Protein crystallography labs need a single-use 24-well plate for growing crystals by sitting drop vapour diffusion. Each of 24 conditions holds one reagent and four small protein drops that share its air but never touch it. A person or robot fills the plate and seals it with clear tape. It stands for weeks at 4 to 25 °C and is viewed from above, lit from below. Drops must be visible nearly to their edges, and each condition identifiable under the microscope. Liquids are water-based buffers, salts and polyethylene glycols.

It is a specialist consumable in the middle price range; cost matters because every plate is thrown away. We need 100,000 a year. The maker is a labware firm with machining, sheet forming, bonding, moulding presses and clean packing, plus outside toolmakers and suppliers of glass, film, rubber and resin.

| Item | Target or limit |
|---|---|
| Reagent per condition | 600 µl, also at 10° tilt in any direction |
| Drop | up to 4 µl |
| Footprint (ANSI/SLAS 1) | 127.76 × 85.48 mm, ±0.25 at corners, ±0.5 between; corners R3.18 ±1.6 |
| Short flange (ANSI/SLAS 3) | 2.41 ±0.38 mm high, at least 1.27 wide |
| Height | 14.10 to 14.60 mm |
| Body above flange, for grippers | 122.5 to 124.5 × 80.5 to 82.3 mm |
| Stacking | on any plate with a top in that range; play on its own kind at most 1.2 mm; 0.5 mm clear above tape over the wells |
| Multichannel pipettes | tips 9 mm apart |
| Tape | 76.2 mm wide, 0.1 thick; 1 mm of flat contact round each condition |
| Mass | at most 50 g |
| Finger pinch on a long side | 70 N, no cracks |
| Thumb on the sealed top | 100 N, no cracks |

---

**Fitting 24 conditions under one tape**

The pipettes set the grid. Tips are 9 mm apart, so cells at 18 mm pitch let every second tip meet one. Six by four cells take 108 × 72 mm, centred on the footprint. The openings span 70.8 mm across the plate, so the 76.2 mm tape overlaps them by 2.7 mm a side.

The tape is the only seal, so the tops of the cell walls must be flat and in one plane. I make them 1.2 mm wide with square edges, because rounding would eat into the 1 mm of contact. That leaves openings 16.8 mm square. Round openings of the same width would lose 21% of the area.

Next, where do the drops sit? Loose drop holders would mean 2.4 million extra pieces a year, each to be placed and kept level. A post in the middle of the cell, 10.8 mm square, leaves a moat only 3 mm wide for the reagent tip. A shelf along one side, 10.8 mm wide, puts all the free width in one place: a reservoir 6 mm wide. I choose the shelf, in one piece with the cell. It lies 2.5 mm below the tape, which leaves an open path for vapour.

**Reagent against height**

The reservoir is 11 mm deep from the top, so 8.5 mm lies below the shelf. With draft it averages 5.82 × 16.6 mm, and 5.82 × 16.6 × 8.5 gives about 820 µl. Tilted 10° with a shelf-side corner low, the usable level drops by 1.56 mm over 99 mm², a loss of 155 µl. That leaves about 665 µl. A reservoir 1 mm shallower would hold about 570 and miss the target.

At this height it cannot go much deeper. Under the 1.3 mm floor, the cells end 1.92 mm above the bench. In a stack the plate sinks 1.2 mm over the one below, which leaves 0.72 mm, or 0.62 above the tape. Another quarter millimetre of depth would break the 0.5 mm limit.

**Four drops and the light through them**

Each drop gets a hemispherical bowl 2.64 mm across. Its volume is 2/3 × π × 1.32³ = 4.8 µl, and about 4.9 with a 0.3 mm lip radius that opens the mouth to 3.2 mm. A 4 µl drop therefore stays inside, centred by the curve. Four bowls in one line would leave 1 mm between mouths. Two staggered pairs leave 2.2 mm, and also free a space at the left of the front pair for marks.

A solid block under each shelf would add about 1.4 cm³ per cell, or 36 g per plate, and take the mass to 78 g. It would also cool slowly and sink. So I hollow it from below and leave a shelf 1.2 mm thick. The bowl is 1.32 mm deep and would break through, so a dome hangs under each one, concentric with it, with a 1 mm wall between.

The dome also fixes the view. Under a flat base, light meets the wall of a filled bowl so obliquely that everything beyond 1.33/1.59 = 0.84 of the radius is totally reflected: a dark ring. The dome bends light inward first. A weak lens remains, so the view near the rim needs testing.

To name a cell under the microscope, I put raised ticks beside the front wells. The back line counts the row, one to four; the front line counts the column, one to six. They are 0.35 × 0.9 mm and 0.15 high. Moulded names would read faster, but ticks are simple to sink into the mould. The price is that users must learn the code. A 7.5 mm chamfer on the body marks the A1 corner and leaves the flange whole.

**Standing on other plates**

The inside of the flange goes over the plate below. The largest permitted top is 124.5 × 82.3 mm, so the recess is 124.72 × 82.44 at its tightest, with a 0.5 mm lead-in at its mouth. On its own kind the play is about 0.9 mm.

The smallest top is the harder case. At 80.5 mm wide it can lie 0.97 mm off centre, and one edge then reaches only 0.09 mm under the skirt, which a rounded edge uses up. The plate could drop on that side. So the ribs between skirt and cells carry their feet inward at the same level, and still bear about 1.4 mm there.

These 16 ribs continue the cell walls out to the skirt, 18 mm apart. For the 70 N pinch I take the skirt between two ribs as a strip with fixed ends: 70 × 17 / 8 = 149 N·mm on 11.7 × 1.82² / 6 = 6.46 mm³, about 23 MPa. Polystyrene breaks near 45. With every second rib left out, the same sum gives about 47. The corner bays run 24 mm without a rib, and there it gives 70 × 24 / 8 = 210 N·mm, or 33 MPa. Long sides of 1.3 mm, like the skirt's ends, would see 62 there, and the deck and flange, which the sum leaves out, would have to carry part of the pinch. I can't count on that, so the long sides are 1.8 mm thick, with the extra on the inside. The thicker wall may sink.

**One material, one shot**

I take clear medical polystyrene. It is stiff, clear and unharmed by these liquids. Polypropylene is hazy, and cyclic olefin costs several times as much for a plate that is thrown away. Polystyrene rules out autoclaving, acetone and aromatic solvents, none of which the brief needs.

Formed sheet would thin badly in pockets 11 mm deep and 6 wide, and cannot give 1.2 mm walls with flat, square-edged tops. Machining 24 cells and 96 polished bowls per plate is hopeless at this volume. Injection moulding does it all in one straight pull. At an estimated 25 s a cycle, one cavity needs about 700 hours a year, so a second isn't worth its steel.

The process asks for draft: 0.75° in cells and hollows, 1° on skirt, flange and ribs. The wall between two reservoirs grows from 1.2 to 1.5 mm at the floor. Ribs and webs start near 0.8 mm at their free lower ends. Upright corners in the cells get R0.5, which also lessens wicking. Walls still gather to about 2.1 mm where they cross at the top, and may sink there.

The mould parts at the flange's foot. A gate on top would leave a stub where the tape or the next plate rests. One under a cell would scar a window or leave a stub in the narrow gap above the next plate's tape. So I gate the back flange, 12 × 1 mm. With 40 cm³ filled in 1 s, shear is 6 × 40,000 / (12 × 1²) = 20,000 /s; half the gate height would give four times that. The gate sits in a recess 18 mm wide and 0.4 deep, so its stub ends behind the locating edge. The drawback is a sprue beyond the back edge, which puts the cavity off the press's axis. Ejector pins 5 mm across push under the 24 reservoirs, away from lands and windows.

The plate has no bought parts, and nothing is assembled. The plate is moulded, its gate cut, cooled flat, blown clean with ionised air, inspected, stacked with chamfers aligned and bagged.

**Check against the brief**

- Conditions and drops: met, 24 with four each. Pipette spacing: met, 18 mm.
- Reagent: met, about 665 µl at the worst tilt. Drop: met, 4.9 µl.
- Footprint: met at nominal, corners R2, 85.08 mm wide at the gate recess. The least allowed there is 84.98, which the cold plate reaches, so the recess must be shallower. A stub cut 0.1 mm proud would gauge 85.58, still inside.
- Flange: met except at the gate recess; 2.41 mm high and 1.7 wide, 1.48 at the recess, measured to the skirt's face; a 0.3 mm root radius takes up part of that. The flat left at the recess is 1.18, short of 1.27, and stays open until the recess is shallower or the root sharper. Height: met, 14.22 mm.
- Gripper body: met above the root radius, with faces 124.26 × 81.98 mm at the foot and 123.85 × 81.57 at the top.
- Stacking: met on its own kind, with 0.9 mm of play and 0.62 mm clear above the tape. Not fully met on the largest top, which has 0.07 mm a side across the width and needs rounded edges to seat fully. The brief doesn't promise those, so the recess must become wider and its root radius smaller. On the smallest top the ribs' feet still bear about 1.4 mm.
- Tape contact: met in width, 1.2 mm against 1. Flatness where the walls cross isn't shown; measure it on the first mouldings, and reduce the cells' corner radius if they sink. Mass: met, 42 g.
- Pinch: to be tested, above all in the corner bays, where the strip sum gives 33 MPa against a breaking stress near 45. Between ribs it gives 23. If the corner bays crack, they need a rib.
- Thumb: to be tested. One cell wall alone would see 100 × 84 / 4 = 2,100 N·mm on about 25 mm³, or 84 MPa, and fail. Cross walls and floors spread the load; three walls sharing it would see 28. How many do share it has to be worked out on the whole grid before the mould is cut, and the walls thickened if they are too few.
- View near the drop's edge: to be tested; if a dark ring remains, the dome's radius must change. Identification: met, by ticks.
- 4 to 25 °C: met at the corners at nominal size; the plate is about 0.15 mm shorter when cold, which leaves about 0.1 mm of the footprint's tolerance for moulding, but none at the gate recess.
- Weeks under tape: not shown; the water lost through tape and walls has to be worked out.
- Volume: met on the estimated cycle. Price: not costed; resin, press time, packing and the mould's share must be added up before release.

design.py (build123d, millimetres) builds the pieces and their assembly, and ends with product, the parts list, where each made piece names the folder of its shop programs. Its other words: bodies: what moves as one, the first standing still; order: each copy with the way it comes from, and how far; carries: the load of its use; yearly: how many are made in a year; spec: the ratings, loads, sizes and flows of such a product.

FILE: design.py
"""24-well sitting drop crystallization plate: one clear polystyrene moulding."""
from build123d import *


# Base: ANSI/SLAS 1 footprint with the ANSI/SLAS 3 short flange
LENGTH, WIDTH, HEIGHT = 127.76, 85.48, 14.22
FLANGE_H = 2.41
FLANGE_R = 2
FOOT = 1.5  # the flange's wall, which goes round the next plate of a stack with 0.9 of play
RECESS_H, LEAD_IN = 1.2, 0.5  # the step inside the flange and the ribs' feet rest on that plate

# Gate: in a recess of the back flange, clear of the standing edge
GATE_RECESS, GATE_RECESS_W, GATE_RECESS_R = 0.4, 18, 1
SHUT_OFF = 3  # draft of the steel that forms the recess
GATE_W, GATE_H = 12, 1
STUB_CLEAR = 0.05  # the longest stub that cutting may leave ends this far behind the locating face

# Skirt and deck
LEDGE = 1.75  # from the flange's edge to the foot of the skirt
SKIRT_R = 0.8
KEY = 7.5  # chamfer beside cell A1
WALL = 1.3  # skirt's ends, deck and reservoir floors
LONG_WALL = 1.8  # skirt's long sides, which take a pinch even in the wide corner bays
RIB = 0.8  # edge ribs, webs under the shelves and the outer wall of the cells, at their thin lower end
DRAFT = 1
EDGE_R = 0.3
INSIDE_R, ROOT_R = 0.6, 0.3  # upright corners and roots of the underside
UNDER_MARGIN = 1.5  # from the cells to the ribs' feet

# Cells: rows A (back) to D, at twice the 9 mm pitch of a multichannel pipette
COLUMNS, ROWS, PITCH = 6, 4, 18
LAND = 1.2  # flat, square-edged wall tops that take the sealing tape
CELL_DRAFT = 0.75  # the wall between two reservoirs grows to 1.5
CELL_R = 0.5  # lessens wicking along the corners, and leads a tip over the shelf's edge
RESERVOIR_W = 6
RESERVOIR_DEPTH = 11  # 650 microlitres stay below the shelf at a tilt of 10 degrees
SHELF_DEPTH = 2.5  # vapour space between shelf and tape
SHELF_T = 1.2
HOLLOW_W, HOLLOW_Y = 10, 3.6  # light path under each shelf
EJECTOR_D, EJECTOR_SINK = 5, 0.1  # a pin pushes under each reservoir, off lands and windows

# Drop wells: two staggered pairs on each shelf
DROP_D = 2.64  # a hemisphere of 5 microlitres with its lip
LIP_R = 0.3  # opens the mouth to 3.2
WINDOW_T = 1
DROP_PITCH = 6.6
DROP_BACK_Y, DROP_FRONT_Y = 5.5, 1.3  # from the cell's centre

TICK_W, TICK_L, TICK_H, TICK_DRAFT = 0.35, 0.9, 0.15, 15
TICK_PITCH, TICK_LINES = 0.6, 1.3
TICK_X = -7  # of the first tick, from the cell's centre

CELL = PITCH - LAND
BODY_L, BODY_W = LENGTH - 2 * LEDGE, WIDTH - 2 * LEDGE
BLOCK_L, BLOCK_W = COLUMNS * PITCH + RIB, ROWS * PITCH + RIB
RESERVOIR_Y = (RESERVOIR_W - CELL) / 2
SHELF_Z = HEIGHT - SHELF_DEPTH
UNDER_CELLS_Z = HEIGHT - RESERVOIR_DEPTH - WALL
DROPS = [(side * DROP_PITCH / 2 + stagger * DROP_PITCH / 4, y, SHELF_Z)
         for stagger, y in ((-1, DROP_BACK_Y), (1, DROP_FRONT_Y)) for side in (-1, 1)]
GRIP_AT = [0, -BODY_W / 2, HEIGHT / 2]  # the middle of a long side, over a rib
A1_X, A1_Y = -(COLUMNS - 1) * PITCH / 2, (ROWS - 1) * PITCH / 2


def skirt_outline():
    """The skirt's plan at its foot, with the key chamfer at the back left."""
    with BuildSketch() as plan:
        Rectangle(BODY_L, BODY_W)
        chamfer(plan.vertices().group_by(Axis.X)[0].sort_by(Axis.Y)[-1], KEY)
    return plan.sketch


def cell_room():
    """One cell: vapour space, reservoir at the front, four drop wells in the shelf behind it."""
    top = Plane.XY.offset(HEIGHT)
    with BuildPart() as room:
        with BuildSketch(top):
            Rectangle(CELL, CELL)
        extrude(amount=-SHELF_DEPTH)
        with BuildSketch(top):
            with Locations((0, RESERVOIR_Y)):
                Rectangle(CELL, RESERVOIR_W)
        extrude(amount=-RESERVOIR_DEPTH)
        draft(room.faces().filter_by(Axis.Z, reverse=True), top, -CELL_DRAFT)
        shelf = room.faces().filter_by(Plane.XY).sort_by(Axis.Z)[1]
        fillet(shelf.edges().sort_by(Axis.Y)[0], CELL_R)
        mouth, *_, floor = room.faces().filter_by(Plane.XY).sort_by(Axis.Z, reverse=True)
        sides = room.faces().sort_by(Axis.X)
        ends = room.edges().filter_by(Axis.X).sort_by(Axis.Y)[-2:] + floor.edges()
        fillet(set(sides[0].edges() + sides[-1].edges() + ends) - set(mouth.edges()), CELL_R)

        with Locations(DROPS):
            Sphere(DROP_D / 2)
        shelf = room.faces().filter_by(Plane.XY).sort_by(Axis.Z)[1]
        fillet(shelf.inner_wires().edges(), LIP_R)
    return room.part


def shelf_hollow():
    """The hollow under one shelf, with a dome under each drop well."""
    with BuildPart() as hollow:
        with BuildSketch(Plane.XY.offset(RECESS_H)):
            with Locations((0, HOLLOW_Y)):
                RectangleRounded(PITCH - RIB, HOLLOW_W, INSIDE_R)
        extrude(amount=SHELF_Z - SHELF_T - RECESS_H, taper=CELL_DRAFT)
        with Locations(DROPS):
            Sphere(DROP_D / 2 + WINDOW_T, mode=Mode.SUBTRACT)
        fillet(hollow.faces().filter_by(Plane.XY).sort_by(Axis.Z)[-1].edges(), ROOT_R)
    return hollow.part


def underside_room():
    """All that is cored out from below."""
    step = Plane.XY.offset(RECESS_H)
    with BuildPart() as room:
        # Stacking recess
        with BuildSketch():
            RectangleRounded(LENGTH - 2 * FOOT, WIDTH - 2 * FOOT, FLANGE_R - FOOT)
        extrude(amount=RECESS_H, taper=DRAFT)
        fillet(room.edges().group_by(Axis.Z)[-1], EDGE_R)

        # The cells end clear of the bench and of the next plate's tape
        with BuildSketch(step):
            RectangleRounded(BLOCK_L + 2 * UNDER_MARGIN, BLOCK_W + 2 * UNDER_MARGIN, UNDER_MARGIN + INSIDE_R)
        extrude(amount=UNDER_CELLS_Z - RECESS_H, taper=DRAFT)
        fillet(room.edges().group_by(Axis.Z)[-1], ROOT_R)

        # Bays between skirt and cells, parted by ribs that carry the cell walls on
        with BuildSketch(step) as bays:
            add(skirt_outline())
            offset(amount=-WALL, kind=Kind.INTERSECTION)
            with GridLocations(0, BODY_W, 1, 2):
                Rectangle(LENGTH, 2 * LONG_WALL, mode=Mode.SUBTRACT)
            Rectangle(BLOCK_L, BLOCK_W, mode=Mode.SUBTRACT)
            with GridLocations(PITCH, 0, COLUMNS - 1, 1):
                Rectangle(RIB, WIDTH, mode=Mode.SUBTRACT)
            with GridLocations(0, PITCH, 1, ROWS - 1):
                Rectangle(LENGTH, RIB, mode=Mode.SUBTRACT)
            fillet(bays.vertices(), INSIDE_R)
        extrude(amount=HEIGHT - WALL - RECESS_H, taper=DRAFT)
        fillet(room.edges().group_by(Axis.Z)[-1], ROOT_R)

        with GridLocations(PITCH, PITCH, COLUMNS, ROWS):
            add(shelf_hollow())

        # Ejector marks
        with BuildSketch(Plane.XY.offset(UNDER_CELLS_Z)):
            with Locations((0, RESERVOIR_Y)), GridLocations(PITCH, PITCH, COLUMNS, ROWS):
                Circle(EJECTOR_D / 2)
        extrude(amount=EJECTOR_SINK)
    return room.part


def gate_recess(reach):
    """What the mould's core half holds of the back flange, and for `reach` behind it."""
    with BuildPart() as recess:
        with BuildSketch():
            with Locations((0, WIDTH / 2 - GATE_RECESS + reach / 2)):
                RectangleRounded(GATE_RECESS_W, reach, GATE_RECESS_R)
        extrude(amount=FLANGE_H, taper=SHUT_OFF)
    return recess.part


def make_plate():
    with BuildPart() as plate:
        # Flange
        with BuildSketch():
            RectangleRounded(LENGTH, WIDTH, FLANGE_R)
        extrude(amount=FLANGE_H, taper=DRAFT)

        # Skirt and deck
        with BuildSketch(Plane.XY.offset(FLANGE_H)) as foot:
            add(skirt_outline())
            fillet(foot.vertices(), SKIRT_R)
        extrude(amount=HEIGHT - FLANGE_H, taper=DRAFT)
        ledge, deck = plate.faces().filter_by(Plane.XY).sort_by(Axis.Z)[1:]
        fillet(ledge.inner_wires()[0].edges() + deck.edges(), EDGE_R)

        # Gate recess and stub
        add(gate_recess(GATE_RECESS_W), mode=Mode.SUBTRACT)
        with Locations((0, WIDTH / 2 - STUB_CLEAR, FLANGE_H)):
            Box(GATE_W, GATE_RECESS, GATE_H, align=(Align.CENTER, Align.MAX, Align.MAX))

        add(underside_room(), mode=Mode.SUBTRACT)
        chamfer(plate.faces().sort_by(Axis.Z)[0].inner_wires().edges(), LEAD_IN)
        with GridLocations(PITCH, PITCH, COLUMNS, ROWS):
            add(cell_room(), mode=Mode.SUBTRACT)

        # Cell marks, engraved in the mould
        with BuildSketch(Plane.XY.offset(SHELF_Z)):
            with Locations([(A1_X + column * PITCH + TICK_X + tick * TICK_PITCH,
                             A1_Y - row * PITCH + DROP_FRONT_Y + line * TICK_LINES / 2)
                            for row in range(ROWS) for column in range(COLUMNS)
                            for line, count in ((1, row + 1), (-1, column + 1)) for tick in range(count)]):
                Rectangle(TICK_W, TICK_L)
        extrude(amount=TICK_H, taper=TICK_DRAFT)
    return plate.part


if __name__ == "__main__":
    assembly = Compound(children=[
        Location((0, 0, 0)) * make_plate(),  # Plate-1
    ])

product = {
    "name": "24-well sitting drop crystallization plate",
    "yearly": 100000,
    "pieces": {"Plate": {"folder": "plate", "material": "PS medical", "finish": "clear"}},
    "bodies": {"plate": ["Plate-1"]},
    "order": [{"put": ["Plate-1"]}],
    "carries": [{"on": ["Plate-1"], "newtons": 30}],  # the roller that presses the tape on
    "spec": {
        "size": [LENGTH, WIDTH, HEIGHT],
        "grams": 42,
        "mates": [["Plate-1", "SBS plate"], ["Plate-1", "SBS top"]],  # the next plate of a stack goes over its top
        "wetted": ["Plate-1"],
        "meets": ["water"],  # buffers, salts and polyethylene glycols in water
        "range_c": [4, 25],
        "loads": [
            {"on": "Plate-1", "newtons": 15, "way": [0, 1, 0], "at": GRIP_AT},  # a robot's gripper
            {"on": "Plate-1", "newtons": 70, "way": [0, 1, 0], "at": [PITCH / 2, *GRIP_AT[1:]]},  # a hard pinch between two ribs
            {"on": "Plate-1", "newtons": 100, "way": [0, 0, -1], "at": [0, 0, HEIGHT]},  # a thumb leaning on the tape
        ],
        "acts": [
            {"act": "lift", "mate": "bench", "grip": "Plate-1", "at": GRIP_AT, "from": 0, "to": 30,
             "by": ["weight"], "curve": [[0, 0], [0.5, 0.39], [30, 0.39]], "source": "worked"},
            {"act": "plate grip", "mate": "gripper", "grip": "Plate-1", "at": GRIP_AT, "from": 0, "to": 0.03,
             "by": ["stiffness of the ribbed skirt"], "curve": [[0, 0], [0.03, 15]], "source": "estimated"},
            {"act": "plate in nest", "mate": "SBS nest", "grip": "Plate-1", "at": GRIP_AT, "from": 0, "to": 5,
             "by": ["friction of the flange on the nest's spring clip"],
             "curve": [[0, 0], [2.6, 0], [3.5, 4], [4.8, 2], [5, 6]], "source": "estimated"},
            # From here on the hand moves ware that is sold apart, and the plate is held on the bench
            {"act": "fill a reservoir", "mate": "pipette tip", "hold": "Plate-1", "from": 0, "to": RESERVOIR_DEPTH,
             "at": [A1_X, A1_Y + RESERVOIR_Y, HEIGHT - RESERVOIR_DEPTH], "by": ["the floor stops the tip"],
             "curve": [[0, 0], [RESERVOIR_DEPTH - 0.1, 0], [RESERVOIR_DEPTH, 1]], "source": "estimated"},
            {"act": "place a drop", "mate": "pipette tip", "hold": "Plate-1", "from": 0, "to": 3.8,
             "at": [A1_X + DROP_PITCH / 4, A1_Y + DROP_BACK_Y, SHELF_Z - DROP_D / 2], "by": ["the drop well stops the tip"],
             "curve": [[0, 0], [3.7, 0], [3.8, 0.3]], "source": "estimated"},
            {"act": "press tape on", "mate": "sealing tape", "hold": "Plate-1", "at": [0, 0, HEIGHT], "from": 0, "to": 124,
             "by": ["adhesive"], "curve": [[0, 0], [4, 20], [120, 20], [124, 0]], "source": "estimated"},
            {"act": "cut a cell open", "mate": "scalpel", "hold": "Plate-1", "at": [A1_X, A1_Y - CELL / 2, HEIGHT], "from": 0, "to": CELL,
             "by": ["adhesive tape"], "curve": [[0, 0], [0.5, 3], [1, 1], [CELL, 1]], "source": "estimated"},
            {"act": "seal peel", "mate": "sealing tape", "hold": "Plate-1", "at": [-BODY_L / 2, 0, HEIGHT], "from": 0, "to": 124,
             "by": ["adhesive"], "source": "estimated",  # full width on the end margins and on each cross wall
             "curve": [[0, 0], [2, 15], [8, 15], [9, 3],
                       *[[wall + step, force] for wall in range(26, 99, PITCH) for step, force in ((-1, 3), (0, 15), (1, 3))],
                       [115, 3], [116, 15], [122, 15], [124, 0]]},
        ],
    },
}
